**Background**

Data centre operators send technicians down the aisles to read lamps, meters and hot spots on the cabinets. We want to sell them, from our catalogue, a wheeled inspection robot that does these rounds unattended and gives the control room a live picture. We expect to build 150 a year.

**Goals**

- Read lamps and meters square on from 450 to 1,700 mm above the floor, and take thermal pictures from 1,100 to 1,700 mm. Carry 2 kg of cabinet-facing sensors.
- Give a live view that can be aimed 80° to each side and 40° up and down.
- Report air temperature, humidity, dust and gases.
- Drive at 1 m/s and stop from that speed within 350 mm.
- Run for 6 hours and recharge within 4 hours.

**Constraints**

- Pass a 500 mm gap and turn on the spot within a 700 mm circle. Park in a bay 600 mm deep and 1,600 mm high.
- Weigh no more than 65 kg, so that two people can lift it.
- Climb and hold on ramps of 1 in 12, and cross sills of 8 mm.
- Stay upright under a push of 70 N at its top, from any side.
- Work indoors on hard floors, in air up to 35 °C, among people. It needs an emergency stop, must sense drops and obstacles, and must leave no finger traps.
- Mate with our flat-faced charging dock. Its two sprung contacts stand 92 and 123 mm above the floor, on the centreline, and supply 29 V at up to 12 A.
- A technician must reach the battery and the main boards on site with hand tools.
- Works cost should stay below EUR 12,000, with tooling spread over the first two years.

**Design reasoning**

**What the aisle asks for**

1. **Load cases.** I plan for 55 kg, or 540 N. A ramp of 1 in 12 takes 540/12 = 45 N, and acceleration at 1 m/s² takes 55 N. Two people lifting put 270 N on each handle.

**Seeing a tall cabinet from a low robot**

2. **A lifted sensor bar.** A fixed mast with a camera at 1,700 mm breaks the 1,600 mm parking height. One lifted camera would need 1,250 mm of travel, 522 more than I use, and would raise my column's top from 1,268 to 1,790 mm, past the limit. Two cameras 620 mm apart on one bar need 1,700 − 972 = 728 mm, set by the thermal camera. I give them just that: with 900 mm the column would stand 172 mm higher and tip at 49 N instead of 56. They stand at 397 and 1,017 mm and reach 1,125 and 1,745 mm. The thermal camera shares the upper carrier and covers 972 to 1,700 mm. All look left, and the other row is read on the way back.

3. **Ball screw lift.** Bar, carriage and payload weigh about 5 kg, so I allow 60 N. A belt on a 20 mm pulley would ask 0.6 N m of the motor. A screw of 10 mm lead asks 60 × 0.01/(2π × 0.9) = 0.11 N m, and the 100 W servo gives 0.32 N m, or 180 N. The screw can run back, so the servo has a brake. An angular-contact pair takes the thrust below, and a floating bearing guides the top.

4. **Column.** A 6063 extrusion, 110 mm wide with a 6 mm front wall, carries a size 15 rail with two blocks 180 mm apart. It is held at the base and by a brace at 556 mm. A 70 N push at the top of the raised bar gives 70 × 1,370 = 96 N m there, or 96,000/6,600 = 15 MPa at the free edges of its side walls and about three times that at the screw holes, against a yield of 170 MPa. A screwed-on cover closes the back, and a milled aluminium blade reaches the bar through a brushed slot.

**Turning on the spot and keeping grip**

5. **Two driven wheels at mid-length, four castors.** Steered wheels can't turn within the circle so simply. Each 170 mm hub motor gives 5 N m, so the pair pushes 2 × 5/0.085 = 118 N against 100 N for starting on the ramp at 1 m/s², twice what I allow. Their brakes hold 2 × 4/0.085 = 94 N against 45 N.

6. **Sprung wheels tied by a beam.** With six wheels fixed to one plate, a sill would lift the drive wheels. Each spring is squeezed 20 mm at 5.5 N/mm, or 110 N; with its share of the axle a wheel presses about 149 N. Travel is 12 mm each way. Separately sprung wheels would leave roll to the castors, whose swivels stand at most 200 mm apart. A steel beam makes both wheels rise together, so the 340 mm track bears it. The axle slides upright on two short profile rails, so thrust doesn't jack the body.

**A frame that opens from the front**

7. **Three steel tiers.** Laser-cut plates of 6, 4 and 4 mm are joined by eight equal aluminium posts. A welded frame would need fixtures and machining afterwards. Battery, lidar and column foot sit low; drives and boards fill the tiers. Four screws free the front shell, which opens the way to battery and boards with deck and head in place.

8. **Handles bolted to the frame.** Each recessed grip passes its load through a steel fan bracket into the top plate, so the shell carries little of it. The fan blows out through the grip. At half the fans' free flow, 64 m³/h in all, 100 W warms the air by about 5 K.

**Aiming the live view**

9. **One worm drive, used twice.** Pan and tilt share stepper, worm, bronze wheel, frame and bearings. At 50:1 each gives 0.1 × 50 × 0.33 = 1.65 N m. The 3.6° lead angle makes the worms lock, so neither axis needs a brake. The two optics weigh 0.46 kg, 27 mm ahead of the tilt axis: 0.12 N m. Slots of 2 mm set the mesh. Hollow shafts pass the cables.

**Skins and small parts at 150 a year**

10. **Process by size.** The cost aim rules out injection tools for the large shells. Seven ABS skins are thermoformed in hollow tools, which give the show face. Ribs, grips, caps and the air-sampling pod are printed in PA12 and need no tools. Camera cases and hood halves, 600 pieces a year, are moulded with 1° of draft. Most milled parts are 6061 aluminium, several of them profiled from plate.

**Power, cables and people**

11. **Battery.** A 25.6 V, 30 Ah lithium iron phosphate pack holds 768 Wh. At 100 W, with a fifth kept back, it lasts 6.1 hours. Nickel-plated copper bars stand 2 mm behind the tail panel, so they meet a flat dock first.

12. **Moving leads.** Two flat leads 2.5 mm thick run in a drag chain of 25 mm radius, ten times their thickness. Three leads pass the pan shaft, and two run from the video encoder through the tilt shaft.

13. **Stopping.** Braking at 2 m/s² after 50 ms takes 250 + 50 = 300 mm. The front drop sensors therefore look at the floor 330 mm ahead of the castors. Lidar and eight sonars slow the robot to 0.1 m/s near obstacles, before the front bumper can touch. The stop button works through a two-channel relay. The lift may add only 50 N to the bar's weight, and 25 mm stays free under the bar's foot at its lowest.

**Bought parts**

Hub motors, servo, steppers, castors, rails, ball screw, bearings, battery, cameras, lidar, computer, drivers, safety relay, sonars, fans and fasteners.

**Assembly**

1. Fit castors and dowels to the base plate. Build each wheel unit on the bench, bolt it down, then tie the two with the beam.
2. Add lidar, battery and tail panel.
3. Build column, lift and bar on the bench, then bolt the column to the base.
4. Raise the middle and top tiers with their electronics, fans and pan drive, then tighten the brace.
5. Fit rear and side shells, deck, head, pod, skirt, and the front shell last.

**Service**

- Battery: take off front shell, lidar and hold-down bar; the pack lifts and comes out forward.
- Lift: a plugged hole in the spine takes a grease gun.
- Head: one set screw frees it whole, once its leads are unplugged.
- Side and rear shells come off only after head and deck.

**Check against the brief**

The model that follows doesn't yet have the wider-set castors and the folding feet asked for in this list, and they hold up its release.

- Reading and thermal heights: met, 397 to 1,745 mm and 972 to 1,700 mm.
- Payload of 2 kg: met by the lift's force, 180 N against 60 N. A pull at the bar's top twists the single blade joint; its slip must be worked out, then tested.
- Live view: met, 90° to each side and 45° up and down. I estimate 0.1 to 0.2° of play.
- Air readings: sensors fitted in the pod, above the warm outlets; accuracy to be tested.
- Speed: met, 1 m/s forward at about 112 turns a minute. It must be held to 0.25 m/s backward, where there is no bumper, and must stand still with the bar up; neither limit is in the model yet.
- Stopping: 300 mm calculated. It needs a friction of 110/298 = 0.37 on the level; to be tested. Down a ramp of 1 in 12 it needs 155/298 = 0.52 and would take 155 × 322/355 = 141 N off the rear castors, which carry about 129 N, so they would lift. A lower speed and gentler braking must be set for ramps.
- Running time: 6.1 hours calculated, on an estimate of 100 W; to be tested. The listed units alone take up to 83 W, before drives, brakes and converter losses, so the power must first be added up.
- Charging: 30/12 = 2.5 hours plus the final taper with the robot off, but 30/(12 − 100/29) = 3.5 hours plus taper if it still draws 100 W. Its draw on the dock must be settled; to be tested.
- Gap, circle and bay: met, 426 mm wide, about 582 mm turning circle, 533.5 mm long and 1,268 mm high.
- Mass: met on an estimate of 55 kg without the feet asked for below; to be weighed with them.
- Ramp: met on motor and brake force. With the centre of mass at an estimated 322 mm, a start uphill at 1 m/s² would take 100 × 322/355 = 91 N off the front castors, which carry only about 83 N just after reversing, so they would lift. The wheel driver therefore holds every start to 0.5 m/s², which takes off only (45 + 27.5) × 322/355 = 66 N; to be tested.
- Sill: with about 113 N on them, the front castors need 113 × 21/23.5 = 101 N, and in reverse the rear ones need 159 × 21/23.5 = 142 N, against 0.6 × 298 = 179 N of grip. Each drive wheel needs 149 × 0.036 = 5.4 N m, over its rated 5 N m but under its peak of 12; to be tested.
- Push of 70 N: **missed**. Pushed sideways at the column's top it tips at about (298 × 170 + 242 × 83)/1,268 = 56 N, and fore and aft it falls short too. At the top of the fully raised bar, 1,926 mm up, 37 N sideways is enough. I gave the width to the gap and the height to the cameras. This is the main weakness. The castors must stand further apart both ways, in places still to be worked out within the gap, the circle, the bay and 65 kg, with the front drop sensors still looking 330 mm ahead of them. Before the bar rises, feet must fold out and take the whole weight off the sprung wheels, with every line from foot to foot at least 275 mm from the centre of mass: 70 × 1,926/540 = 250 mm, and a tenth for the estimated weight.
- Indoor use at 35 °C: to be tested.
- Emergency stop, drop and obstacle sensing: fitted; the stop circuit is to be tested with the wheels raised.
- Finger traps: met under the bar's foot; **missed** at the head. The camera cases come within 4 mm of the turntable, 10 mm of the hood's back and 19 mm of the deck when tilted, and about 17 mm of the column when panned, where a finger needs 25 mm; these gaps must be widened or guarded. The brushed slot and the folding feet are to be tested.
- Dock: met, with bars centred at 92 and 123 mm.
- Access: met for the battery. The main boards lie behind the RFID reader and the computer, which come out first; to be tested.
- Cost: not costed; parts, labour and tooling spread over 300 robots must be priced before release. Thermoformed skins, printed small parts and the shared worm drive serve it.

design.py (build123d, millimetres) builds the pieces and their assembly, and ends with product, the parts list, where each made piece names the folder of its shop programs. Its other words: bodies: what moves as one, the first standing still; joins: how the copies of a body hold; joints: a tree, each at 0 in the pose drawn; stops: copies that meet at the end of a range; couples: gears, screws, belts and cables; rolls: how it runs on the floor; springs: their two ends; cables: drawn only; order: each copy with the way it comes from, and how far; show: about six seconds of the product at work; along: threaded on before the wire is fixed; slings: cloth or cord fast to two bodies; bends: pressed aside as the other moves; yearly: how many are made in a year; spec: the ratings, loads, sizes and flows of such a product; drives: what moves each axis; tools: tool points with their payload; unit: two parts of one bought reducer or screw. Part 1 of 5:

FILE: design.py
"""Data centre inspection robot: two hub motors, a lifting camera bar and a pan-tilt head. x right, y forward, z up; the origin is on the floor between the drive wheels."""

import functools
import math
from bisect import bisect

from build123d import *


UP, DOWN, RIGHT, LEFT, FRONT, BACK = (0, 0, 1), (0, 0, -1), (1, 0, 0), (-1, 0, 0), (0, 1, 0), (0, -1, 0)
SIDES, HANDS = (1, -1), ("right", "left")
CUT = Mode.SUBTRACT


def both(*points):
    """The points on the right, then their mirror images on the left."""
    return [(s * p[0], *p[1:]) for s in SIDES for p in points]


def square(centre, across, along=None):
    """The four corners of a hole pattern."""
    return [(centre[0] + i * across / 2, centre[1] + j * (along or across) / 2) for i in SIDES for j in SIDES]


def about(centre, size):
    return centre - size / 2, centre + size / 2


def rounded(u, v, r):
    """Corners of a rectangle between limits, with their radius."""
    return [(u[0], v[0], r), (u[1], v[0], r), (u[1], v[1], r), (u[0], v[1], r)]


def stadium(centre, length, height):
    return rounded(about(centre[0], length), about(centre[1], height), min(length, height) / 2)


def mirrored(right):
    """A closed outline from its right half."""
    return [*right, *((-c[0], *c[1:]) for c in reversed(right))]


def at_x(x, points):
    return [(x, y, z) for y, z in points]


def at_y(y, points):
    return [(x, y, z) for x, z in points]


def at_z(z, points):
    return [(x, y, z) for x, y in points]


# Threads (ISO 261), clearance holes (ISO 273) and counterbores
PITCH = {3: 0.5, 4: 0.7, 5: 0.8, 6: 1, 8: 1.25, 10: 1.5}
CLEAR = {3: 3.4, 4: 4.5, 5: 5.5, 6: 6.6, 8: 9}
COUNTERBORE = {3: 6.5, 4: 8, 5: 10, 6: 11}
SINK = 2.24  # ISO 10642 head, in diameters
PILOT, INSERT_D = 2.3, 4  # hole for a 2.9 thread-forming screw; M3 heat-set insert
LEAD_IN, PRESS, RING_PRESS = 0.5, 0.02, 0.008  # chamfer of bores and shaft ends; interference of a bearing in its aluminium seat, and on its shaft
DOWEL_PRESS, DOWEL_SLIP, DOWEL_LOOSE, STOP_PIN_PRESS = 3.98, 4.02, 4.1, 4.98  # for ISO 2338 pins of 4, and of 5
LIMITERS = {3: (5, 2), 4: (6, 3)}  # knurled sleeves that take a screw's clamping force off the plastic: outside, length

# Body skin: z, half width at the axle, at the tail, at the nose, tail y, nose y, fullness of the tail, y where the flank starts and ends to widen
BODY_ROWS = [(90, 205, 150, 185, -239, 278, 9, -160, -60),
             (125, 205, 150, 185, -239, 278, 9, -160, -60),
             (155, 203, 149, 184, -237, 278, 7, -160, -60),
             (182, 197, 148, 182, -222, 277, 5.6, -162, -56),
             (210, 189, 147, 179, -205, 275, 4.9, -166, -48),
             (250, 181, 146, 177, -195, 270, 4.4, -175, -35),
             (310, 175, 143, 174, -194, 261, 4.1, -190, -15),
             (430, 170, 139, 169, -194, 238, 3.7, -205, 0),
             (560, 163, 136, 162, -194, 208, 3.3, -215, 0),
             (590, 161, 135, 160, -194, 201, 3.2, -215, 0)]
NOSE_FULLNESS, NOSE_BLEND = 2.7, (65, 215)
RING_POINTS, RING_STEP = 64, 15
SHELL_WALL, SHELL_Z, SEAM_Y, SEAM_GAP, GLUE_GAP = 3, (110, 560), 140, 0.8, 0.1
SHELL_WALLS = {"side": 3.05, "rear": SHELL_WALL, "front": SHELL_WALL}  # the flatter a shell, the thicker it comes off its tool
DECK_TOP, DECK_R = 590, 32
SKIRT_Z, SKIRT_INSET, SKIRT_R, SKIRT_FLOOR = (63.6, 109), (1.5, 0.5), 9, 3.4  # its wall stands clear of the tyres' shoulders; its floor comes off the tool thicker than its wall
WHEEL_SLOTS, WHEEL_SLOT_TOP = [rounded(about(s * 169, 122), (-90, 90), 8) for s in SIDES], 77
BUMPER_Z, BUMPER_FROM, BUMPER_PROUD, BUMPER_WIRE = (78, 100), 215, 12, (-44, 94)
GRIP_AT, GRIP_L, GRIP_H, GRIP_RIM = (0, 480), 112, 36, 5
GRIP_SEAT, GRIP_FLOOR, GRIP_LIP, GRIP_HOOK, GRIP_FLANGE = 123, 128, 150, 16, 8  # x of its back, its floor and the inside of its lip; room for the fingertips
GRIP_SCREWS = both((47, GRIP_AT[1]))
GRIP_HOLE = stadium(GRIP_AT, GRIP_L + 2 * GRIP_RIM + 1, GRIP_H + 2 * GRIP_RIM + 1)
GRIP_VENTS, VENT_W, DUCT_END, DUCT_R = range(-36, 37, 9), 6, 156, 22  # y of its slots; x where the duct under its pocket ends
ARCH_HALF, ARCH_TOP, ARCH_FACE, ARCH_LEAN = 76, 200, 213, 203
ARCH_PEGS, PEG_D = both((58, 150), (68, 120)), 6
LAMP_WIRE, LAMP_WAY = (48, 126), (48, 174)  # the lamp's lead rises behind the cover and enters the body over the wheel
LAMP_Z, LAMP_L, LAMP_H, LAMP_SEAT, DIFFUSER_T = 126, 116, 12, 207, 2
LIDAR_WINDOW = stadium((0, 204), 320, 40)
SONARS = both((14, 145), (42, 145), (20, 400))  # degrees round from the nose, z
FRONT_SCREWS = both((17, 314), (8, 534))  # likewise
SONAR_D = 20
STOP_AT, STOP_HOLE, BUTTON_AT, BUTTON_HOLE = (-92, -98), 22.3, (92, -84), 19.2

# Tail panel and charging bars
PANEL_W, PANEL_Z, PANEL_R, PANEL_Y, PANEL_WALL = 288, (48, 170), 46, (-242, -210), 3
CONTACT_L, CONTACT_H, CONTACT_T, CONTACT_Z, CONTACT_PROUD, CONTACT_PITCH = 132, 22, 10, (92, 123), 2, 90  # they stand furthest back of all
CONTACT_BACK, CONTACT_WALL = PANEL_Y[0] - CONTACT_PROUD + CONTACT_T, 5
CONTACT_SCREWS = [(s * CONTACT_PITCH / 2, z) for z in CONTACT_Z for s in SIDES]
LUG_SCREWS, LUG_SLEEVE = [CONTACT_SCREWS[2], CONTACT_SCREWS[1]], 6  # plus on the upper bar, minus on the lower
PANEL_SCREWS, PANEL_LUG = both((80, -204), (104, -204)), 8
TAIL_SONARS, FINGER_GAP = both((102, 116)), 25  # ISO 13854, under the bar's foot

# Frame: three steel tiers on eight posts
BASE_Z, TIER_T = (81, 87), 4
MIDDLE_Z, TOP_Z = [(z - TIER_T, z) for z in (307, 527)]
BASE_EDGE = [(134, -226, 8), (138, -190, 8), (144, -100, 8), (144, -35, 3), (106, -35, 3), (106, -14, 3), (86, -14, 6), (86, 14, 6), (106, 14, 3), (106, 60, 3),
             (143, 60, 3), (143, 89, 3), (168, 89, 3), (168, 134, 8), (134, 208, 12), (45, 264, 20)]
MIDDLE_EDGE = [(58, -112, 2), (58, -160, 4), (112, -160, 8), (145, -70, 20), (145, 110, 20), (112, 190, 12)]
TOP_EDGE = [(58, -112, 2), (58, -166, 4), (84, -166, 4), (84, -130, 6), (121, -106, 10), (121, 136, 12), (46, 160, 6), (36, 188, 6)]
POSTS, POST_FLATS, POST_L, POST_STUD, POST_THREAD = both((96, -80), (96, 125)), 14, MIDDLE_Z[0] - BASE_Z[1], 12, 14
WAY_SIZES, WAY_R = {"long": (150, 32), "square": (32, 32), "narrow": (22, 48)}, 8  # cable windows, each with an edge guard
MIDDLE_WAYS = [("long", (0, -88)), *(("square", p) for p in both((121, 99)))]
TOP_WAYS = [*(("square", p) for p in both((66, -81), (86, 96))), ("narrow", (-52, 30))]
SKIRT_POSTS, SKIRT_POST_L = both((128, -108), (104, 85), (152, 128)), 14
RIB_T, RIB_GAPS = 6, {"side": 0.22, "rear": 0.2, "front": 0.2}
RIBS = {"side lower": (MIDDLE_Z[1], (126, 200), (-80, 80), [(135, -73), (135, 73)]),  # z of its underside, x limits, y limits, screws
        "rear lower": (MIDDLE_Z[1], (88, 140), (-200, -141), [(100, -149)]),
        "rear upper": (TOP_Z[1], (60, 83), (-200, -144), [(71, -155)]),
        "front lower": (MIDDLE_Z[1], (-72, 72), (165, 280), both((60, 175))),
        "front upper": (TOP_Z[1], (-34, 34), (168, 280), both((22, 178)))}
UPSTANDS, UPSTAND_H = {"front lower": 238, "front upper": 195}, 13  # y where a front rib rises to take the shell's screws
RIB_SCREWS = {name: rib[3] if "front" in name else both(*rib[3]) for name, rib in RIBS.items()}

# Wheels and suspension
TRACK, WHEEL_D, WHEEL_W, AXLE_D, AXLE_FLAT = 340, 170, 46, 16, 7
AXLE_Z = WHEEL_D / 2
RAIL_W, RAIL_PITCH, RAIL_SINK, BLOCK_W, BLOCK_L, BLOCK_STEEL, BLOCK_HOLES, BLOCK_H = 15, 60, 5.3, 34, 61.4, 39.4, 26, 28  # size 15 profile rail, for wheels and lift
SLIDE_X, SLIDE_SEAT, SLIDE_Z, BUMP, DROOP = 126, -59, 140, 12, 12  # the axle slides upright, so its thrust doesn't jack the body; a ramp of 1 in 8 takes 11 each way
BUFFER_D, BUFFER_H, BUFFER_STUD, BUMP_Y = 15, 10, 5, -23
TOWER_Y, TOWER_NECK, TOWER_TOP, RAIL_PLAY = (-98, SLIDE_SEAT + 1.5), -86, 193, 0.2  # the rail is tightened against its groove's left flank, and the right one stands clear
TOWER_BOLTS_Y, TOWER_DOWELS, TOWER_CAP_BOLTS, TOWER_CAP_T = (-72, -90), [(-12, -92), (12, -64)], both((9, -67)), 10
TOWER_SLOT_L, TOWER_SLOT_W, TOWER_DOWEL_DEPTH = 5, 4.05, 8  # the rear dowel stands in a slot that points at the front one
WHEEL_RAIL_L = 100  # with the buffers squeezed to half, the beam meets the base plate while the guide blocks are still 5 short of the caps
WHEEL_RAIL_Z = (TOWER_TOP - WHEEL_RAIL_L, TOWER_TOP)
WHEEL_RAIL_SCREWS_Z = about(sum(WHEEL_RAIL_Z) / 2, RAIL_PITCH)
UPRIGHT_Y, CAP_BOLTS_Y, CAP_T = (SLIDE_SEAT + BLOCK_H, -15), (-16.5, 16.5), 8
# A beam under the base plate ties the two carriers, so the wheels rise and fall together and their track bears the roll.
BEAM_Y, BEAM_W, BEAM_T, BEAM_TOP, BEAM_ROOM = 44, 24, 8, 64, 4
BEAM_BOLTS = both((9, BEAM_Y))
BEAM_WAY, CARRIER_WAY = about(BEAM_Y, BEAM_W + 2 * BEAM_ROOM), (SLIDE_X - BLOCK_W / 2 - BEAM_ROOM, UPRIGHT_Y[0] - 3 * BEAM_ROOM)
BEAM_SLOT = mirrored([(CARRIER_WAY[0], BEAM_WAY[0], 8), (*CARRIER_WAY, 8), (SLIDE_X, CARRIER_WAY[1], 8), (SLIDE_X, BEAM_WAY[1], 8)])  # in the skirt's floor
SPRING_Y, SPRING_D, SPRING_WIRE, SPRING_COILS, SPRING_FREE, SPRING_SEAT = 5, 24, 2.8, 12, 101, 3
DROOP_SCREW_D, DROOP_SCREW_L, DROOP_THREAD, DROOP_HEAD, DROOP_RING = 8, 100, 11, (13, 5.5), (CLEAR[8], 16, 3)  # ISO 7379 shoulder screw through the spring; the ring that its head lands on
SPRING_Z = (TOWER_TOP + TOWER_CAP_T + DROOP - DROOP_SCREW_L, TOWER_TOP + SPRING_SEAT)
SPRING_L, CARRIER_TOP = SPRING_Z[1] - SPRING_Z[0], SPRING_Z[0] + SPRING_SEAT
CASTORS, CASTOR_D, CASTOR_W, CASTOR_TRAIL = both((68, -180), (100, 175)), 63, 22, 22
CASTOR_PLATE, CASTOR_PLATE_T, CASTOR_HOLES, CASTOR_SWEEP = 60, 2, 48, 60
CASTOR_BOLTS = [p for c in CASTORS for p in square(c, CASTOR_HOLES)]

# Battery and the sensors on the base plate
BATTERY, BATTERY_Y, SHEET_T = (156, 226, 150), 45, 2
BATTERY_Z = BASE_Z[1] + SHEET_T
TRAY_END = BATTERY[1] / 2 + 1.5
TRAY_PATH = [(-TRAY_END, 26), (-TRAY_END, SHEET_T / 2), (BATTERY[1] / 2 - 13, SHEET_T / 2)]
BATTERY_STOPS = both((40, BATTERY_Y + BATTERY[1] / 2 + BUFFER_D / 2))  # with front shell, lidar and hold-down bar off, the pack lifts 30 and comes out over these, the speaker and the skirt
BATTERY_PLUG_Y, BATTERY_PLUG_H = (130, 154), 14
TIE_RODS, TIE_ROD_L, HOLD_DOWN = both((85, 85)), 175, (192, 30, 3)
LIDAR_AT, LIDAR_Z, LIDAR_BASE, LIDAR_HOLES = (0, 215), 135, 56, 40
LIDAR_FEET, LIDAR_DOWELS, LIDAR_RISE = both((58, 198), (58, 232)), both((58, LIDAR_AT[1])), LIDAR_Z - BASE_Z[1]
HAT_PATH = [(-68, 1), (-43, 1), (-43, LIDAR_RISE - 1), (43, LIDAR_RISE - 1), (43, 1), (68, 1)]
SPEAKER_AT, SPEAKER_HOLES, SPEAKER_CONE = (0, 200), 42, 46

# Drop sensors. Two look down at the tail. Two look out through the lidar's slot, at the floor 330 ahead of the castors and 190 to each side.
DROP_L, DROP_NOSE, DROP_NUT, DROP_HOLE = 45, 12, 2.5, 12.4
TAIL_DROPS, TAIL_DROP_Z = both((122, -215)), 72
FRONT_DROPS, DROP_DIP, DROP_TOE = both((102, 188, 241)), 38, 16  # degrees down, and outward
DROP_WALL, DROP_HOLDER_W, DROP_HOLDER_SCREWS = 4, 24, [(0, -16), (0, -30)]
DROP_RISE = MIDDLE_Z[0] - FRONT_DROPS[0][2]

# Column: an extruded spine, and a cover that goes on from behind and is screwed from the sides
COLUMN_HALF, COLUMN_Y, COLUMN_Z, COLUMN_R = 55, (-186, -114), (88, 1232), 6
SPINE_WALL, SPINE_LEG, COVER_WALL, COVER_SEAM = 6, 3, 2.5, -178
SPINE_IN, COVER_IN = COLUMN_Y[1] - SPINE_WALL, COLUMN_Y[0] + COVER_WALL
COVER_Z, COVER_FLANGE, COVER_LAP, COVER_PLAY = (172, COLUMN_Z[1]), 4.5, 11, 0.5  # the play takes up the extrusions' tolerance; the screws draw the spine's long legs in
COVER_SCREWS = [(COVER_SEAM + COVER_LAP / 2, z) for z in range(240, COLUMN_Z[1], 320)]
SLOT_HALF, SLOT_Z = 10, (196, 1024)
SLOT = rounded(about(0, 2 * SLOT_HALF), SLOT_Z, 5)
FOOT_HALF, FOOT_BASE, FOOT_LEG, FOOT_TOP, FOOT_FRONT = 50, 20, 10, 167, -76
FOOT_BOLTS, FOOT_SCREWS = both((30, -90)), both((38, 122), (38, 155))
BRACE_T, BRACE_SCREWS, BRACE_FEET, BRACE_SLOT = 3, both((38, 556)), both((30, -84)), 2  # upright slots take up what the tiers' height is off
BRACE_PATH = [(COLUMN_Y[1] + BRACE_T / 2, 568), (COLUMN_Y[1] + BRACE_T / 2, TOP_Z[1] + BRACE_T / 2), (-72, TOP_Z[1] + BRACE_T / 2)]
CAP_SCREWS = [(-44, 1225), (-28, 1225)]
SERVO_WAY, GREASE_WAY, LARGE_HOLE = (29, 192), (18, 970), 32  # for the servo's plug, and for a grease gun at the nut and the blocks
SPINE_WAYS, GROMMET_HOLE, GROMMET_LIP = [(-39, 256), (-39, 462), (39, 470), (39, 886)], 20, 2  # cable holes

# Lift
STROKE, OVERRUN = 728, 5
RAIL_X, RAIL_Z, RAIL_SEAT = -10, (190, 1210), -122
RAIL_EDGE, RAIL_LAND, PAD_Y = RAIL_X - RAIL_W / 2, ((-21, -1.5), -124), SPINE_IN + 0.5  # the rail's seat and shoulder and the two pads for the screw are milled in one set-up
RAIL_SCREWS = [(RAIL_X, z) for z in range(RAIL_Z[0] + RAIL_PITCH // 2, RAIL_Z[1], RAIL_PITCH)]
BLOCKS_Z = (250, 430)
BLOCK_SCREWS = [p for z in BLOCKS_Z for p in square((RAIL_X, z), BLOCK_HOLES)]
CARRIAGE_X, CARRIAGE_Y, CARRIAGE_Z, BLOCK_SCREW_SEAT = (-28, 8), (RAIL_SEAT - BLOCK_H - 10, RAIL_SEAT - BLOCK_H), (205, 462), 4.4
SCREW_AT, SCREW_D, SCREW_LEAD, THREAD_Z = (30, -144), 12, 10, (296, 1223)
SERVO_Z, SERVO_W, SERVO_L, SERVO_PILOT, SERVO_FLANGE = 222, 40, 128, 30, 5  # 40 flange, 46 bolt circle, 8 shaft
SERVO_SCREWS = square(SCREW_AT, 32.5)
MOUNT_X, MOUNT_BACK, MOUNT_SCREWS = (9, 51), -166, square((SCREW_AT[0], 258), 32, 28)
MOUNT_DOWELS = [(SCREW_AT[0], z) for z in (244, 264)]
THRUST_D, THRUST_W, RETAINER_T, COUPLING_Z = 26, 8, 3, (236, 266)
THRUST_Z = THREAD_Z[0] - 2 * THRUST_W
THRUST_SEAT, TOP_SEAT, TOP_FLOAT = THRUST_D - PRESS, 22, 0.5
RETAINER_NIP = 0.3  # the rings stand so much out of their seat, and the retainer clamps them
KEY_WINDOW, KEY_WINDOW_FLOOR = rounded(about(SCREW_AT[0], 20), COUPLING_Z, 5), SCREW_AT[1] - 9
RETAINER_SCREWS = square(SCREW_AT, 30)
NUT_D, NUT_L, NUT_FLANGE, NUT_SCREWS = 24, 35, 10, square(SCREW_AT, 22.6)
HOLDER_T, HOLDER_SCREWS = 16, [(x, sum(CARRIAGE_Y) / 2) for x in (-20, 0)]
NUT_BOSS = 4  # under the holder; the nut's end is 5 short of the top block when the buffer is met
NUT_Z = CARRIAGE_Z[1] - NUT_BOSS
TOP_BUFFER_AT = (SCREW_AT[0], -168)
TOP_BLOCK_Z = (CARRIAGE_Z[1] + HOLDER_T + STROKE + OVERRUN + BUFFER_H, 1231)
TOP_BLOCK_W, TOP_BLOCK_DOWEL = 32, (SCREW_AT[0], sum(TOP_BLOCK_Z) / 2)
TOP_BLOCK_SCREWS = [(SCREW_AT[0] + s * 10, TOP_BLOCK_DOWEL[1]) for s in SIDES]
SPINE_PADS = [rounded(about(SCREW_AT[0], w + 0.6), (z[0] - 7, z[1] + 7), 6.5) for w, z in ((MOUNT_X[1] - MOUNT_X[0], (SERVO_Z, THREAD_Z[0])), (TOP_BLOCK_W, TOP_BLOCK_Z))]
STOP_BLOCK_Z = (166, CARRIAGE_Z[0] - OVERRUN - BUFFER_H)
STOP_BLOCK_SCREWS = [(RAIL_X, 173), (RAIL_X, 184)]
LIMITS_X, LIMIT_W, LIMIT_L, LIMIT_H, LIMIT_HOLES = -34, 10, 26, 12, 14
LIMITS_Z = (BLOCKS_Z[0] - BLOCK_STEEL / 2, BLOCKS_Z[1] + BLOCK_STEEL / 2 + STROKE)  # at each end of the stroke a guide block's steel body covers half a sensor's face, 2 away
LIMIT_RISE, LIMIT_FEET, LIMIT_SLIDE = 6, (19, 27), 5  # each sensor's bracket: its thickness, its screws from the sensor's middle, and how far it slides to set the switching point
LIMIT_SLOT = stadium((0, sum(LIMIT_FEET) / 2), CLEAR[3], CLEAR[3] + LIMIT_FEET[1] - LIMIT_FEET[0] + LIMIT_SLIDE)
LIMIT_SCREWS = [(LIMITS_X, z + s * LIMIT_HOLES / 2) for z in LIMITS_Z for s in SIDES]
LIMIT_BRACKET_SCREWS = [(LIMITS_X, z - s * k) for s, z in zip(SIDES, LIMITS_Z) for k in LIMIT_FEET]
CHAIN_X, CHAIN_W, CHAIN_H, CHAIN_R, CHAIN_ENDS, CHAIN_TOP, CHAIN_LINK = -37.5, 16, 10, 25, (520, 360), 751, 20  # ends: fixed, moving
CHAIN_LEAD, CHAIN_FOOT = 2.5, SPINE_IN - 2 * CHAIN_R  # its flat leads bend at ten times their thickness; y of the moving bracket
CHAIN_SCREWS = [[(CHAIN_X, z - k) for k in (7, 19)] for z in CHAIN_ENDS]
BLADE_HALF, BLADE_BACK, BLADE_Z, BLADE_FLANGE, BLADE_CHANNEL = 8, -201, (208, 286), 8, stadium((0, 274), 12, 18)
BLADE_SCREWS, BLADE_SEAT, BLADE_DOWEL = [(0, 226), (0, 250)], 30, (0, 214)
BLADE_MOUTH, MOUTH_FLOOR = stadium((0, -171), 12, 18), 274  # where the cables enter the channel

# Sensor bar
BAR_HALF, BAR_Y, BAR_Z, BAR_R, BAR_WALL, BAR_END_R = 30, (-235, -190), (216, 1166), 5, 2.5, (28, 32)
BAR_MID, BAR_PORTS_Y, PORT_BOSS, PORT_DEEP = sum(BAR_Y) / 2, (-200, -221), 9, 14
BAR_PORTS = both(*((22, y) for y in BAR_PORTS_Y))
BAR_BORE = BAR_PORTS[0][0] - PORT_BOSS / 2  # half the clear width between the ports
BAR_CAP_SCREWS, BAR_FOOT_SCREWS = both((15, 1094)), both((10, -210))
PATCH_W, PATCH_H, PATCH_T, PATCH_Z, PATCH_LUGS = 46, 88, 7, (375, 995), (35, -35)
PATCH_SCREWS = [(BAR_PORTS_Y[0], z + k) for z in PATCH_Z for k in PATCH_LUGS]
# The cameras look out of the bar's left side, at the row of cabinets
CARRIER_HALF, CARRIER_H, CARRIER_EAR, CARRIER_PROUD = 17, 80, 12, 2.5
CARRIER_SCREWS = [(BAR_MID - y, s * (CARRIER_H + CARRIER_EAR) / 2) for s, y in zip(SIDES, BAR_PORTS_Y)]
CAMERA_W, CAMERA_Z, CORE_W, CORE_Z, CAMERA_Y, PANE_D, EYE_D, PANE_T, LAMP_PANE = 29, 22, 21, -23, (11, 37), 25, 20, 2, (26, 10)
LAMP_RECESS, LAMP_WINDOW = [rounded(*(about(0, v + grow) for v in LAMP_PANE), 2) for grow in (1, -4)]
CAMERA_SCREWS = [(y, z) for z in (CAMERA_Z, CORE_Z) for y in (17, 29)]
CARRIER_SEAT = CAMERA_W / 2
CAMERA_BED = rounded((BAR_WALL, CAMERA_Y[1] + 4), (CORE_Z + CORE_W / 2, CARRIER_H / 2 - BAR_WALL), 5.5)  # a recess in the carrier's shelf, for camera and lamp
BAR_OPENINGS, BAR_WINDOWS = [[rounded(about(at, 2 * CARRIER_HALF + 0.6), about(z, CARRIER_H + 0.6), 3.5) for z in PATCH_Z] for at in (0, BAR_MID)]  # in its back; in its side
SWITCH, SWITCH_AT = (32, 14, 60), (0, BAR_Y[0] + BAR_WALL + 7, 1102)
BAR_NOTCH = rounded(about(0, 2 * BLADE_HALF + 0.6), (BAR_Z[0] - 10, BLADE_Z[1] + 5), 3.5)

# Air sampling pod on the column
POD_HALF, POD_Y, POD_Z, POD_R, POD_LID, PRINT_WALL = 126, (-136, -64), (866, 905), 30, 8, 2.5
POD_LID_SEAT, POD_BAND, POD_STEP = 3.5, 8, 0.8
POD_SCREWS, POD_LID_SCREWS, POD_SENSORS = both((22, 895)), both((114, -100)), both((83, -100))
AERIALS, AERIAL_D, AERIAL_H, AERIAL_HOLE, PROBE_AT = both((84, -98)), 32, 32, 6.5, (58, -92)
AIR_BOARD, AIR_BOARD_AT = (100, 36), (0, -88, 875)
AIR_BOARD_SCREWS = square(AIR_BOARD_AT, 90, 26)

# Pan and tilt: a single-start worm of module 1 on a wheel of 50 teeth
PAN_AT, TILT_AT, PAN_RANGE, TILT_RANGE, STOP_PAST = (0, 75), (100, 708), 90, 45, 3  # a pin stops each axis so far past its range
PAN_STOP, TILT_STOP, STOP_PIN, STOP_PIN_L, PAN_STOP_R, TILT_STOP_R = PAN_RANGE + STOP_PAST, TILT_RANGE + STOP_PAST, 5, 28, 42, 30
MODULE, TEETH, WORM_D, WHEEL_FACE, BACKLASH, MESH = 1, 50, 16, 10, 0.04, 30  # MESH: motor flange to the wheel's axis
LEAD_ANGLE = math.degrees(math.atan(MODULE / WORM_D))
WHEEL_PITCH_R = MODULE * TEETH / 2 / math.cos(math.radians(LEAD_ANGLE))
CENTRES = round(WHEEL_PITCH_R + WORM_D / 2, 2)
WORM_HUB, WORM_BORE, WORM_Z, WORM_SCREW_Z, FLAT_W = 13, 5, (5, 20, 40), 13, 8
JOURNAL_D, JOURNAL_END, END_PLAY, WORM_BORE_END, WORM_BUSH = 8, 51, 0.07, 26, (12, 16, 2)  # play: at each end of the bush; bush: outside, flange, its thickness
FRAME_X, FRAME_FOOT, FRAME_BACK, FRAME_ARM, FRAME_TOP = (-19, 28), 6, 20, 9, 48  # worm frame: z along the worm, +x away from the wheel
FRAME_SCREWS = [(9, 3), (-9, 3), (24, 40)]  # in its sides; the tilt cheeks use the first two
FLAG_BORE, FLAG_D, FLAG_TAB, FLAG_SCREWS = 24.5, 44, (16, 46), both((18, 0))
TILT_PIN_ANGLE = math.radians(TILT_STOP) + math.asin((FLAG_TAB[0] + STOP_PIN) / 2 / TILT_STOP_R)
TILT_PINS = [(TILT_AT[0] + TILT_STOP_R * math.cos(TILT_PIN_ANGLE), TILT_AT[1] + s * TILT_STOP_R * math.sin(TILT_PIN_ANGLE)) for s in SIDES]
PAN_PIN = (PAN_AT[0], PAN_AT[1] + PAN_STOP_R)
SHAFT_D, SHAFT_BORE, SHAFT_FLAT, SHAFT_COLLAR, SHAFT_PLAY, SEAT_D, SEAT_W = 20, 15, 9.5, 23.5, 0.02, 32, 7  # bearings 6804
WHEEL_HUB, WHEEL_END, WHEEL_SCREW_Z = 19, 24, 12
HUB_D, HUB_FLANGE, HUB_T, HUB_L, HUB_SCREW_Z, HUB_HOLES = 32, 50, 5, 19, 9, 27
STEPPER_W, STEPPER_L, STEPPER_HOLES, STEPPER_PILOT = 42.3, 34, 31, 22  # NEMA 17
PAN_HOUSING_Z, PAN_HOUSING_D, PAN_FLANGE, PAN_SCREWS = (490, 532), 40, 54, square(PAN_AT, 33.5)
CHEEK_X, CHEEK_HALF, CHEEK_TOP = (24, 33), 48, 744
PAN_WORM_AT = (MESH, PAN_AT[1] - CENTRES, TOP_Z[1] + CHEEK_X[0])
PAN_FRAME_SCREWS, MESH_SLOT = [(MESH - z, PAN_WORM_AT[1] - x) for x, z in FRAME_SCREWS], 2  # on both axes the worm frame slides in slots to set the mesh
HOME_HOLES, HOME_H, PAN_SENSOR_AT = 18, 14, (-42, PAN_AT[1])
PAN_SENSOR_SCREWS = [(PAN_SENSOR_AT[0], PAN_AT[1] + s * HOME_HOLES / 2) for s in SIDES]
COLLAR_D, COLLAR_H, COLLAR_BORE, DECK_POSTS = 170, 10, 56, [(62, PAN_AT[1]), (-62, PAN_AT[1]), (-30, PAN_AT[1] - 54), (0, PAN_AT[1] + 62)]
KEY_WAY, KEY_WAY_TURN = 4.5, 210  # a key reaches the pan hub's set screw here, and the head lifts off whole
TABLE_D, TABLE_Z, HEAD_FOOT_H = 156, (601, 605), 16
TILT_WORM_AT = (0, TILT_AT[0] - CENTRES, TILT_AT[1] - MESH)
TILT_FRAME_SCREWS = [(TILT_WORM_AT[1] - x, TILT_WORM_AT[2] + z) for x, z in FRAME_SCREWS[:2]]
CHEEK_SCREWS, CHEEK_DOWEL = [(TILT_AT[0] + s * 25, 613) for s in SIDES], (TILT_AT[0], 613)
HOOD_SCREWS = [(TILT_AT[0] + s * 38, 634) for s in SIDES]
TILT_SENSOR_SCREWS = [(2 * TILT_AT[0] - y, z) for y, z in TILT_FRAME_SCREWS]
CHEEK_SLOTS, CHEEK_RECESSES = [[stadium(at, d + MESH_SLOT, d) for at in both(*((y - TILT_AT[0], z) for y, z in TILT_FRAME_SCREWS))] for d in (CLEAR[3], COUNTERBORE[3])]
CHEEK_WINDOW, CHEEK_SEAT = rounded((-30, 30), (628, 672), 10), CHEEK_X[1] - 4  # seat: x where the heads of the slots' screws bear
DRAFT, HOOD_WALL, CASE_WALL = 1, 2.5, 3  # of the mouldings
SLOPE = math.tan(math.radians(DRAFT))
NECK_HALF, NECK_Y, NECK_Z, NECK_R = 36, (-14.5, 152), (TABLE_Z[1] + 0.3, 760), 48
BACK_HALF, BACK_Y, BACK_Z, BACK_R = 70, (-46, -7), (636, 818), 9
ENCODER, ENCODER_FACE, ENCODER_Z = (96, 18, 140), -10.3, 645
ENCODER_SCREWS, ENCODER_SEAT = both((43, 660), (43, 770)), -7.7
CASE_X, CASE_HALF, CASE_Z, CASE_R = (38, 169), 85, (-58, 44), (12, 45, 34)  # corners: inner, rear, front
CASE_LID, LID_RISE = 13, 20  # the lid rises toward the front
CASE_SEAT, LENS_X, LENS_D, BEZEL_D, BEZEL_H, OPTIC = CASE_X[0] + CASE_WALL, 113, 44, 58, 2, (50, 90, 56)
OPTIC_SCREWS, CASE_LID_SCREWS = [(LENS_X, 5), (LENS_X - 14, 55), (LENS_X + 14, 55)], [(68, -58), (68, 58), (148, 0)]
HUB_FLAT, HUB_PAD = rounded((CASE_SEAT, CASE_SEAT + 19), (-35, 35), 8.5), rounded((-35, 35), (-30, CASE_Z[1]), 0)  # milled inside the drafted wall; moulded outside it
HATCH_X, HATCH_Z, HATCH_T, HATCH_BOSS, HATCH_LEDGE = (66, 108), (-46, 56), 8, 3, 42
HATCH_SCREWS = [(sum(HATCH_X) / 2 + s * 11, -36) for s in SIDES]

# Electronics. Bought units: width, depth, height, sockets, place, turn
UNITS = {"Computer": (130, 104, 55, 6, (0, 104, MIDDLE_Z[1]), (0, 0, 0)),
         "Contactor": (44, 26, 48, 4, (104, 44, MIDDLE_Z[1]), (0, 0, 90)),
         "Safety relay": (40, 30, 80, 7, (-104, 48, MIDDLE_Z[1]), (0, 0, -90)),
         "RFID reader": (64, 14, 100, 1, (0, 178, MIDDLE_Z[1]), (0, 0, 0)),
         "Wheel driver": (96, 96, 30, 5, (-50, 26, MIDDLE_Z[0]), (0, 180, 0)),
         "Lift driver": (62, 96, 30, 4, (64, 26, MIDDLE_Z[0]), (0, 180, 0)),
         "Router": (104, 56, 28, 7, (0, -24, TOP_Z[0]), (0, 180, 0)),
         "Stepper driver": (60, 44, 22, 6, (-96, 30, TOP_Z[1]), (0, 0, 90))}
EAR, EAR_T, SOCKET_H = 12, 2, 4
BOARDS = {"Power board": ((120, 80), (-58, -22, MIDDLE_Z[1])), "Chassis board": ((100, 70), (62, -26, MIDDLE_Z[1])), "Sonar board": ((90, 50), (0, -34, TOP_Z[1]))}
BOARD_T, BOARD_EDGE, BOARD_POST, CLINCH_HOLE = 1.6, 5, 12, 4.2
BOARD_POSTS = {name: square(at, size[0] - 2 * BOARD_EDGE, size[1] - 2 * BOARD_EDGE) for name, (size, at) in BOARDS.items()}
PLUGS = {"Power board": {"battery": (34, -28), "charge": (8, -28), "dock": (-14, -33), "button": (-38, -31), "relay": (-42, 32), "left fan": (-29, 32), "right fan": (-16, 32),
                         "computer": (2, 32), "router": (20, 32), "chassis": (38, 32), "bar": (54, 16)},
         "Chassis board": {"wheel driver": (-33, -29), "lower limit": (-20, -29), "upper limit": (-7, -29), "lift driver": (6, -29), "air board": (19, -29), "sonar board": (33, -29),
                           "supply": (-34, 29), "stepper driver": (-22, 29), "computer": (-8, 29), "left drop": (7, 29), "relay": (20, 29), "right drop": (33, 29),
                           "dock": (-45, 14), "battery": (45, 12), "bumper": (-35, 7), **{f"{h} {name}": (s * 45, y) for s, h in zip(SIDES, HANDS) for name, y in (("lamp", 0), ("tail drop", -14))}},
         "Sonar board": {**{f"{h} {n}": (s * 39, 10 - 10 * n) for s, h in zip(SIDES, HANDS) for n in range(3)}, **{f"{h} tail": (s * 26, -19) for s, h in zip(SIDES, HANDS)}, "bus": (0, -19)},
         "Air board": {"bus": (14, 4), "gas": (33, 0), "dust": (-33, 0), "probe": (26, 12)}}
FAN_W, FAN_T, FAN_HOLES, FAN_Z, BRACKET_T, BRACKET_W = 80, 25, 71.5, 471, 3, 112  # each fan's bracket also takes a grip's load into the top plate
FAN_X = GRIP_SEAT - BRACKET_T - FAN_T
DUCT_Z = (FAN_Z - FAN_W / 2, GRIP_AT[1] - GRIP_H / 2 - GRIP_RIM)
FAN_RELIEF = (96, 6)  # a screw of the stepper driver ends here
FAN_PATH = [(GRIP_SEAT - BRACKET_T / 2, FAN_Z - 44), (GRIP_SEAT - BRACKET_T / 2, TOP_Z[0] - BRACKET_T / 2), (82, TOP_Z[0] - BRACKET_T / 2)]
FAN_FEET = both((90, -48), (90, 48))


def unit_place(name):
    return Location(UNITS[name][4]) * Rot(0, UNITS[name][5][1], 0) * Rot(0, 0, UNITS[name][5][2])


def unit_ears(name):
    """Screw holes of a bought unit, in its own frame: two on a small one, four on a large one."""
    w, d = UNITS[name][:2]
    return square((0, 0), w + EAR, d - 24) if d > 50 else both((w / 2 + EAR / 2, 0))


def unit_screws(name):
    return [tuple((unit_place(name) * Pos(x, y, EAR_T)).position) for x, y in unit_ears(name)]


def unit_sockets(name):
    """Mouths of a unit's sockets: on top of a tall one, in rows of four, else at its back."""
    w, d, h, count = UNITS[name][:4]
    rows = math.ceil(count / 4) if h > d else 1
    each = math.ceil(count / rows)
    across = [(k - (each - 1) / 2) * w / each for k in range(each)]
    return [(x, *(((row - (rows - 1) / 2) * d / rows, h + SOCKET_H) if h > d else (-d / 2 - SOCKET_H, h / 2))) for row in range(rows) for x in across][-count:]


def drop_holder_place(side):
    return Pos(*FRONT_DROPS[SIDES.index(side)]) * Rot(0, 0, -side * DROP_TOE)


# ---------------------------------------------------------------- features


def block(x, y, z, r=0, axis=Axis.Z, mode=Mode.ADD):
    """A block between limits, its edges along one axis rounded."""
    (x0, x1), (y0, y1), (z0, z1) = sorted(x), sorted(y), sorted(z)
    solid = Solid.make_box(x1 - x0, y1 - y0, z1 - z0, Plane((x0, y0, z0)))
    add(solid.fillet(r, solid.edges().filter_by(axis)) if r else solid, mode=mode)


def outline(corners):
    """A sketch through corners (u, v) or (u, v, radius)."""
    turns = []
    for before, corner, after in zip([corners[-1], *corners], corners, [*corners[1:], corners[0]]):
        p, r = Vector(*corner[:2]), corner[2] if len(corner) > 2 else 0
        a, b = (Vector(*before[:2]) - p).normalized(), (Vector(*after[:2]) - p).normalized()
        half = math.radians(a.get_angle(b)) / 2
        turns.append((p + a * r / math.tan(half), p + (a + b).normalized() * (r / math.sin(half) - r), p + b * r / math.tan(half)) if r else (p, None, p))
    edges = []
    for (start, middle, end), following in zip(turns, [*turns[1:], turns[0]]):
        if middle is not None:
            edges.append(Edge.make_three_point_arc(start, middle, end))
        if (following[0] - end).length > 1e-6:
            edges.append(Edge.make_line(end, following[0]))
    return Face(Wire(edges))


def prism(axis, corners, limits, mode=Mode.ADD):
    """Extrudes an outline between limits along "x" (drawn in y, z), "y" (in x, z) or "z" (in x, y)."""
    plane, way = {"x": (Plane.YZ.offset(limits[0]), RIGHT), "y": (Plane.XZ.offset(-limits[0]), FRONT), "z": (Plane.XY.offset(limits[0]), UP)}[axis]
    extrude(plane * outline(corners), amount=limits[1] - limits[0], dir=way, mode=mode)


def drafted(axis, corners, start, end):
    """Extrudes an outline along "x" or "z", from the parting line, with draft."""
    plane = {"x": Plane.YZ, "z": Plane.XY}[axis].offset(start)
    face = plane * outline(corners)
    extrude(face if face.normal_at().dot(plane.z_dir) * (end - start) > 0 else -face, amount=abs(end - start), taper=DRAFT)


def fold(axis, path, thickness, limits):
    """A strip of sheet bent square along a path in its middle."""
    sides = []
    for side in SIDES:
        ways = [(Vector(*b) - Vector(*a)).normalized() for a, b in zip(path, path[1:])]
        corners = []
        for k, p in enumerate(path):
            a, b = ways[max(k - 1, 0)], ways[min(k, len(ways) - 1)]
            turn = round(a.cross(b).Z) * side
            shift = (a + b if turn else a).cross(Vector(DOWN)) * side * thickness / 2
            corners.append((p[0] + shift.X, p[1] + shift.Y, {0: 0, 1: thickness, -1: 2 * thickness}[turn]))
        sides += corners[::side]
    prism(axis, sides, limits)


def spun(profile):
    """A solid of revolution about z from (radius, z) corners."""
    return Solid.revolve(Plane.XZ * outline(profile), 360, Axis.Z)


def hexagon(flats, limits, mode=Mode.ADD):
    r = flats / math.sqrt(3)
    prism("z", [(r * math.cos(k * math.pi / 3), r * math.sin(k * math.pi / 3)) for k in range(6)], limits, mode)


def turned(profile, mode=Mode.ADD):
    revolve(Plane.XZ * outline(profile), Axis.Z, mode=mode)


def facing(point, way):
    """A place at the point, its z axis along the way."""
    return Plane(point, x_dir=FRONT if abs(way[0]) > 0.999 else Vector(RIGHT) - Vector(way) * way[0], z_dir=way).location


def repeat(profile, points, way, mode):
    tool = spun(profile)
    add([tool.moved(facing(p, way)) for p in points], mode=mode)


def bosses(points, way, d, length, mode=Mode.ADD):
    repeat([(0, 0), (d / 2, 0), (d / 2, length), (0, length)], points, way, mode)


def holes(points, way, d, depth, lead=0):
    """Flat-ended holes from the points along the way, with or without a lead-in."""
    mouth = [(d / 2 + lead, 0), (d / 2, lead)] if lead else [(d / 2, 0)]
    repeat([(0, 0), *mouth, (d / 2, depth), (0, depth)], points, way, CUT)


def tapped(points, way, m, depth):
    """Blind threads; the tap drill goes three pitches deeper."""
    core, floor = (m - PITCH[m]) / 2, depth + 3 * PITCH[m]
    repeat([(0, 0), (m / 2, 0), (m / 2, depth), (core, depth), (core, floor), (0, floor + core * math.tan(math.radians(20)))], points, way, CUT)


def counterbored(points, way, m, seat, depth):
    repeat([(0, 0), (COUNTERBORE[m] / 2, 0), (COUNTERBORE[m] / 2, seat), (CLEAR[m] / 2, seat), (CLEAR[m] / 2, depth), (0, depth)], points, way, CUT)


def countersunk(points, way, m, depth):
    repeat([(0, 0), (SINK * m / 2, 0), (CLEAR[m] / 2, (SINK * m - CLEAR[m]) / 2), (CLEAR[m] / 2, depth), (0, depth)], points, way, CUT)


def rim(part, axis, end):
    """The outer edges of the last (-1) or first (0) face along an axis."""
    return part.faces().sort_by(axis)[end].outer_wire().edges()


def left_hand(piece):
    with BuildPart() as part:
        add(piece.mirror(Plane.YZ))
    return part.part


# ---------------------------------------------------------------- the body's skin


@functools.cache
def row_at(z):
    """The row at any height, on curves that pass through the given rows and never overshoot them."""
    rates = [[(v - u) / (b[0] - a[0]) for u, v in zip(a, b)] for a, b in zip(BODY_ROWS, BODY_ROWS[1:])]
    slopes = [rates[0], *([2 * p * q / (p + q) if p * q > 0 else 0 for p, q in zip(a, b)] for a, b in zip(rates, rates[1:])), rates[-1]]
    k = min(max(bisect([r[0] for r in BODY_ROWS], z) - 1, 0), len(BODY_ROWS) - 2)
    h = BODY_ROWS[k + 1][0] - BODY_ROWS[k][0]
    t = (z - BODY_ROWS[k][0]) / h
    return [(1 + 2 * t) * (1 - t) ** 2 * a + t * (1 - t) ** 2 * h * p + t * t * (3 - 2 * t) * b + t * t * (t - 1) * h * q
            for a, b, p, q in zip(BODY_ROWS[k], BODY_ROWS[k + 1], slopes[k], slopes[k + 1])]


def skin_point(angle, z):
    """The skin at a height, so many degrees round from the nose."""
    _, axle, tail_half, nose_half, tail, nose, fullness, start, end = row_at(round(z, 2))
    u, v = math.sin(math.radians(angle)), math.cos(math.radians(angle))
    n = NOSE_FULLNESS if v > 0 else fullness
    r = (abs(u) ** n + abs(v) ** n) ** (-1 / n)
    y = r * v * (nose if v > 0 else -tail)
    half, t = (nose_half, (NOSE_BLEND[1] - y) / (NOSE_BLEND[1] - NOSE_BLEND[0])) if v > 0 else (tail_half, (y - start) / (end - start))
    t = min(max(t, 0), 1)
    return r * u * (half + (axle - half) * t * t * (3 - 2 * t)), y, z


def skin_normal(angle, z, upright=False):
    a, b, c, d = skin_point(angle, z + 1), skin_point(angle, z - 1), skin_point(angle + 0.5, z), skin_point(angle - 0.5, z)
    rise, run = (0, 0) if upright else ((a[0] - b[0]) / 2, (a[1] - b[1]) / 2), (c[0] - d[0], c[1] - d[1])
    n = (-run[1], run[0], rise[0] * run[1] - rise[1] * run[0])
    return tuple(v / math.hypot(*n) for v in n)


def ring(z, inset, level=None):
    """The section at z, inset square to the skin; or inset level, and moved to that level."""
    points = []
    for k in range(RING_POINTS):
        angle, source = 360 * k / RING_POINTS, z
        n = skin_normal(angle, z, level is not None)
        for _ in range(2 if inset and level is None else 0):
            source = z + n[2] * inset
            n = skin_normal(angle, source)
        x, y, _ = skin_point(angle, source)
        points.append((x - n[0] * inset, y - n[1] * inset, z if level is None else level))
    return Wire([Edge.make_spline([Vector(p) for p in points], periodic=True, parameters=list(range(RING_POINTS + 1)))])

@functools.cache
def body(inset=0):
    """The body as one solid, or the room inside a wall."""
    return Solid.make_loft([ring(z, inset) for z in range(BODY_ROWS[0][0], BODY_ROWS[-1][0], RING_STEP)])


@functools.cache
def deck_body(inset=0):
    """The deck: a flat top with a rolled edge that leaves the skin at the shells' top."""
    lean = math.asin((DECK_R - DECK_TOP + SHELL_Z[1]) / DECK_R)
    angles = [math.radians(a) for a in range(-10, 91, 10)]
    return Solid.make_loft([ring(SHELL_Z[1], DECK_R * math.cos(lean) - (DECK_R - inset) * math.cos(a), DECK_TOP - DECK_R + (DECK_R - inset) * math.sin(a)) for a in angles])


def skirt_inset(z):
    return SKIRT_INSET[0] + (SKIRT_INSET[1] - SKIRT_INSET[0]) * (z - SKIRT_Z[0] - SKIRT_R) / (SKIRT_Z[1] - SKIRT_Z[0] - SKIRT_R)


@functools.cache
def skirt_body(inset=0, floor=0):
    """The skirt: a tray with a drafted wall and a rounded foot."""
    knee, r, angles = SKIRT_Z[0] + SKIRT_R, SKIRT_R - inset, [math.radians(a) for a in range(80, 0, -20)]
    foot = [(SKIRT_INSET[0] + SKIRT_R - r * math.cos(a), knee - (SKIRT_R - floor) * math.sin(a) / math.sin(angles[0])) for a in angles]
    wall = [(skirt_inset(knee + rise) + inset, knee + rise) for rise in range(0, int(SKIRT_Z[1] - SKIRT_Z[0]), 3)]
    return Solid.make_loft([ring(SHELL_Z[0], *row) for row in foot + wall])


def skin_place(angle, z):
    return facing(skin_point(angle, z), skin_normal(angle, z))


# ---------------------------------------------------------------- shells, thermoformed in hollow tools so that the show face is the tool's

SHELL_LIMITS = {"side": ((0, 300), (-SEAM_Y, SEAM_Y)), "front": ((-300, 300), (SEAM_Y + SEAM_GAP, 400)), "rear": ((BAR_HALF + 2, 300), (-400, -SEAM_Y - SEAM_GAP))}


def shell_blank(which):
    block(*SHELL_LIMITS[which], (SHELL_Z[0], SHELL_Z[1]))
    add(body(), mode=Mode.INTERSECT)
    add(body(SHELL_WALLS[which]), mode=CUT)


def panel_outline(grow=0):
    half, r = PANEL_W / 2 + grow, PANEL_R + grow
    return mirrored([(half, PANEL_Z[0] - grow, r), (half, PANEL_Z[1] + grow, r)])


@functools.cache
def make_side_shell_right():
    with BuildPart() as shell:
        shell_blank("side")
        prism("x", GRIP_HOLE, (GRIP_FLOOR, ARCH_FACE), CUT)
        holes(at_x(ARCH_FACE, [*ARCH_PEGS, LAMP_WAY]), LEFT, PEG_D + 0.5, 40)
    return shell.part


def make_side_shell_left():
    return left_hand(make_side_shell_right())


@functools.cache
def make_rear_shell_right():
    with BuildPart() as shell:
        shell_blank("rear")
        prism("y", panel_outline(SEAM_GAP), (PANEL_Y[0], -SEAM_Y), CUT)
    return shell.part


def make_rear_shell_left():
    return left_hand(make_rear_shell_right())


FRONT_HOLES = [(SONAR_D, SONARS), (CLEAR[3], FRONT_SCREWS)]
INSERT_SEAT = SHELL_WALL + RIB_GAPS["front"]


def make_front_shell():
    """Comes off by four screws, and opens the way to battery and boards while deck and head stay on. Side and rear shells are screwed down from above, under the deck"""
    with BuildPart() as shell:
        shell_blank("front")
        prism("y", LIDAR_WINDOW, (SEAM_Y, 300), CUT)
        for d, places in FRONT_HOLES:
            add([Solid.make_cylinder(d / 2, 16).moved(skin_place(*at) * Pos(0, 0, -8)) for at in places], mode=CUT)
    return shell.part


DECK_NOTCH = mirrored([(COLUMN_HALF + 1, -220), (COLUMN_HALF + 1, COLUMN_Y[1] + 2, 5.5)])
DECK_HOLES = [(PAN_AT, COLLAR_BORE), (STOP_AT, STOP_HOLE), (BUTTON_AT, BUTTON_HOLE)]


def make_deck():
    with BuildPart() as deck:
        block((-300, 300), (-300, 300), (SHELL_Z[1] + SEAM_GAP, DECK_TOP + 1))
        add(deck_body(), mode=Mode.INTERSECT)
        add(deck_body(SHELL_WALL), mode=CUT)
        prism("z", DECK_NOTCH, (SHELL_Z[1], DECK_TOP + 1), CUT)
        for at, d in DECK_HOLES:
            holes([(*at, DECK_TOP + 1)], DOWN, d, 8)
        holes(at_z(DECK_TOP + 1, DECK_POSTS), DOWN, CLEAR[4], 8)
    return deck.part


SKIRT_WAYS = [stadium((0, y - back), 2 * (x + r), 2 * r) for (x, y), back, r in zip(CASTORS, (0, 8), (CASTOR_SWEEP, 48))]  # the castors swivel in these


def make_skirt():
    with BuildPart() as skirt:
        block((-300, 300), (PANEL_Y[1] + SEAM_GAP, 400), (SKIRT_Z[0] - 1, SKIRT_Z[1]))
        add(skirt_body(), mode=Mode.INTERSECT)
        add(skirt_body(SHELL_WALL, SKIRT_FLOOR), mode=CUT)
        for way in (*SKIRT_WAYS, BEAM_SLOT):
            prism("z", way, (SKIRT_Z[0] - 1, SKIRT_Z[0] + SHELL_WALL + 2), CUT)
        for slot in WHEEL_SLOTS:
            prism("z", slot, (SKIRT_Z[0] - 1, WHEEL_SLOT_TOP), CUT)
        holes(at_z(SKIRT_Z[0] - 1, SKIRT_POSTS), UP, CLEAR[4], SHELL_WALL + 2)
        holes(at_y(280, [BUMPER_WIRE]), BACK, 6, 15)
    return skirt.part


@functools.cache
def make_rib(name):
    """A rib that is screwed to a tier; a side or rear shell is bonded to it, the front shell screwed"""
    (z, x, y, screws), shell = RIBS[name], name.split()[0]
    with BuildPart() as rib:
        block(x, y, (z, z + RIB_T), r=4)
        if name in UPSTANDS:
            block(x, (UPSTANDS[name], y[1]), (z, z + UPSTAND_H))
            add([Solid.make_cylinder(INSERT_D / 2, 9).moved(skin_place(*at) * Pos(0, 0, -INSERT_SEAT - 7)) for at in FRONT_SCREWS if z < at[1] < z + UPSTAND_H], mode=CUT)
        add(body(SHELL_WALLS[shell] + RIB_GAPS[shell]), mode=Mode.INTERSECT)
        if name == "front lower":
            block((-49, 49), (150, 232), (z, z + RIB_T), r=12, mode=CUT)
        holes(at_z(z, screws), UP, CLEAR[4], RIB_T)
    return rib.part


def make_side_rib_lower_right():
    return make_rib("side lower")


def make_side_rib_lower_left():
    return left_hand(make_rib("side lower"))


def make_rear_rib_lower_right():
    return make_rib("rear lower")


def make_rear_rib_lower_left():
    return left_hand(make_rib("rear lower"))


def make_rear_rib_upper_right():
    return make_rib("rear upper")


def make_rear_rib_upper_left():
    return left_hand(make_rib("rear upper"))


def make_front_rib_lower():
    return make_rib("front lower")


def make_front_rib_upper():
    return make_rib("front upper")


@functools.cache
def make_grip_right():
    """A recessed handle with a bright rim, bonded into its shell from inside and bolted to the frame. The fingers hook up behind its lip.
    Its back covers the fan's whole bore: the air leaves by slots in the pocket, the lower part of it by way of a duct."""
    mouth = lambda grow: stadium(GRIP_AT, GRIP_L + 2 * grow, GRIP_H + 2 * grow)
    duct = lambda wall, top: [(GRIP_SEAT, DUCT_Z[0] - wall), (DUCT_END + wall, DUCT_Z[0] - wall, DUCT_R + wall), (DUCT_END + wall, top), (GRIP_SEAT, top)]
    inside, roof, half = body(SHELL_WALLS["side"] + RIB_GAPS["side"]), GRIP_AT[1] + GRIP_H / 2, GRIP_SCREWS[0][0]
    with BuildPart() as flange:
        prism("x", mouth(GRIP_RIM + GRIP_FLANGE), (GRIP_LIP, ARCH_FACE))
        add(inside, mode=Mode.INTERSECT)
        add(inside.moved(Pos(-PRINT_WALL, 0, 0)), mode=CUT)
    with BuildPart() as grip:
        prism("x", mouth(GRIP_RIM), (GRIP_SEAT, ARCH_FACE))
        add(body().moved(Pos(PRINT_WALL, 0, 0)), mode=Mode.INTERSECT)
        add(flange.part)
        block((GRIP_SEAT, GRIP_LIP + 4), (-half - 4, half + 4), (GRIP_AT[1], roof + GRIP_HOOK + 4), r=4, axis=Axis.Y)
        prism("y", duct(PRINT_WALL, GRIP_AT[1]), about(0, FAN_W + 2 * PRINT_WALL))
        prism("y", duct(0, DUCT_Z[1]), about(0, FAN_W), CUT)
        prism("x", mouth(0), (GRIP_FLOOR, ARCH_FACE), CUT)
        prism("y", [(GRIP_FLOOR, GRIP_AT[1]), (GRIP_LIP + 8, GRIP_AT[1]), (GRIP_LIP + 8, roof - 0.1), (GRIP_LIP, roof - 0.1, 6), (GRIP_LIP, roof + GRIP_HOOK, 6), (GRIP_FLOOR, roof + GRIP_HOOK, 6)],
              (-half, half), CUT)
        for y in GRIP_VENTS:
            prism("x", rounded(about(y, VENT_W), about(FAN_Z, FAN_W - 2), VENT_W / 2), (GRIP_SEAT, GRIP_FLOOR), CUT)
            block((GRIP_FLOOR, DUCT_END), about(y, VENT_W), (DUCT_Z[1], GRIP_AT[1]), mode=CUT)
        holes(at_x(GRIP_FLOOR, GRIP_SCREWS), LEFT, CLEAR[5], GRIP_FLOOR - GRIP_SEAT)
    return grip.part


def make_grip_left():
    return left_hand(make_grip_right())


@functools.cache
def make_wheel_cover_right():
    """An arch over the wheel, with the status lamp let into it."""
    low, knee = SHELL_Z[0], LAMP_Z + LAMP_H
    with BuildPart() as channel:
        prism("x", rounded(about(LAMP_WIRE[0], 5), (LAMP_WIRE[1] - 3, LAMP_WAY[1] + 3), 2.5), (180, ARCH_FACE))
        add(body().moved(Pos(4, 0, 0)), mode=Mode.INTERSECT)
    with BuildPart() as cover:
        prism("x", mirrored([(ARCH_HALF, low), (ARCH_HALF, ARCH_TOP, ARCH_HALF)]), (180, ARCH_FACE))
        prism("y", [(170, low), (ARCH_FACE, low, 3), (ARCH_FACE, knee + 22, 160), (ARCH_LEAN - 4, ARCH_TOP + 14), (170, ARCH_TOP + 14)], (-100, 100), Mode.INTERSECT)
        add(body(), mode=CUT)
        bosses(at_x(ARCH_LEAN - 4, ARCH_PEGS), RIGHT, PEG_D, 8)
        prism("x", stadium((0, LAMP_Z), LAMP_L + 1, LAMP_H + 1), (LAMP_SEAT, ARCH_FACE), CUT)
        prism("x", stadium((0, LAMP_Z), LAMP_L + 4.4, LAMP_H + 4.4), (ARCH_FACE - 1.5, ARCH_FACE), CUT)
        add(channel.part, mode=CUT)
    return cover.part


def make_wheel_cover_left():
    return left_hand(make_wheel_cover_right())


def make_diffuser():
    with BuildPart() as diffuser:
        prism("z", stadium((0, 0), LAMP_L + 4, LAMP_H + 4), (0, DIFFUSER_T))
    return diffuser.part


def make_tail_panel():
    """Insulates and carries the two charging bars, and two sonars that look back."""
    (face, back), seat = PANEL_Y, CONTACT_BACK + CONTACT_WALL
    with BuildPart() as panel:
        prism("y", panel_outline(), PANEL_Y)
        fillet(rim(panel, Axis.Y, 0), 4)
        prism("y", panel_outline(-PANEL_WALL), (face + PANEL_WALL, back), CUT)
        block((-130, 130), (face + 6, back), (PANEL_Z[0], 76), mode=CUT)  # room for the castors to swivel
        holes(at_y(face, TAIL_SONARS), FRONT, SONAR_D, PANEL_WALL)
        block(about(0, CONTACT_L + 8), (face + 1, seat), (CONTACT_Z[0] - 15, CONTACT_Z[1] + 15), r=4, axis=Axis.Y)
        for z in CONTACT_Z:
            block(about(0, CONTACT_L + 1), (face, CONTACT_BACK), about(z, CONTACT_H + 1), r=3.5, axis=Axis.Y, mode=CUT)
        for z in (CONTACT_Z[0] - 17, sum(CONTACT_Z) / 2, CONTACT_Z[1] + 17):  # creepage slots
            block(about(0, CONTACT_L), (face, face + 1.5), about(z, 3), mode=CUT)
        holes(at_y(seat, CONTACT_SCREWS), BACK, CLEAR[4], CONTACT_WALL)
        holes(at_y(seat, LUG_SCREWS), BACK, LUG_SLEEVE + 0.3, CONTACT_WALL)  # each lug is clamped on a brass sleeve, not on the plastic
        for s in SIDES:
            block((s * 73, s * 111), (face + 1, back + 13), (BASE_Z[1], BASE_Z[1] + PANEL_LUG))
        holes(at_z(BASE_Z[1], PANEL_SCREWS), UP, CLEAR[4], PANEL_LUG)
        holes([(x, y, BASE_Z[1]) for x, y in CASTOR_BOLTS if y < back + 13], UP, 8, 2)  # room for the tips of the castors' bolts
        floor, half, wall = BAR_Z[0] - BAR_END_R[0] - OVERRUN - FINGER_GAP, BAR_HALF + 2, COLUMN_Y[0] - 1
        block((-half - PANEL_WALL, half + PANEL_WALL), (face + 7, back), (floor - PANEL_WALL, PANEL_Z[1] - 1))  # a trough under the bar's foot
        block((-half + 0.5, half - 0.5), (back - 1, wall), (floor - PANEL_WALL, PANEL_Z[1]))
        block((-half + 0.5, half - 0.5), (face + 10, back), (floor, PANEL_Z[1]), mode=CUT)
        block((-half, half), (back, wall - 2), (floor, PANEL_Z[1]), mode=CUT)
    return panel.part
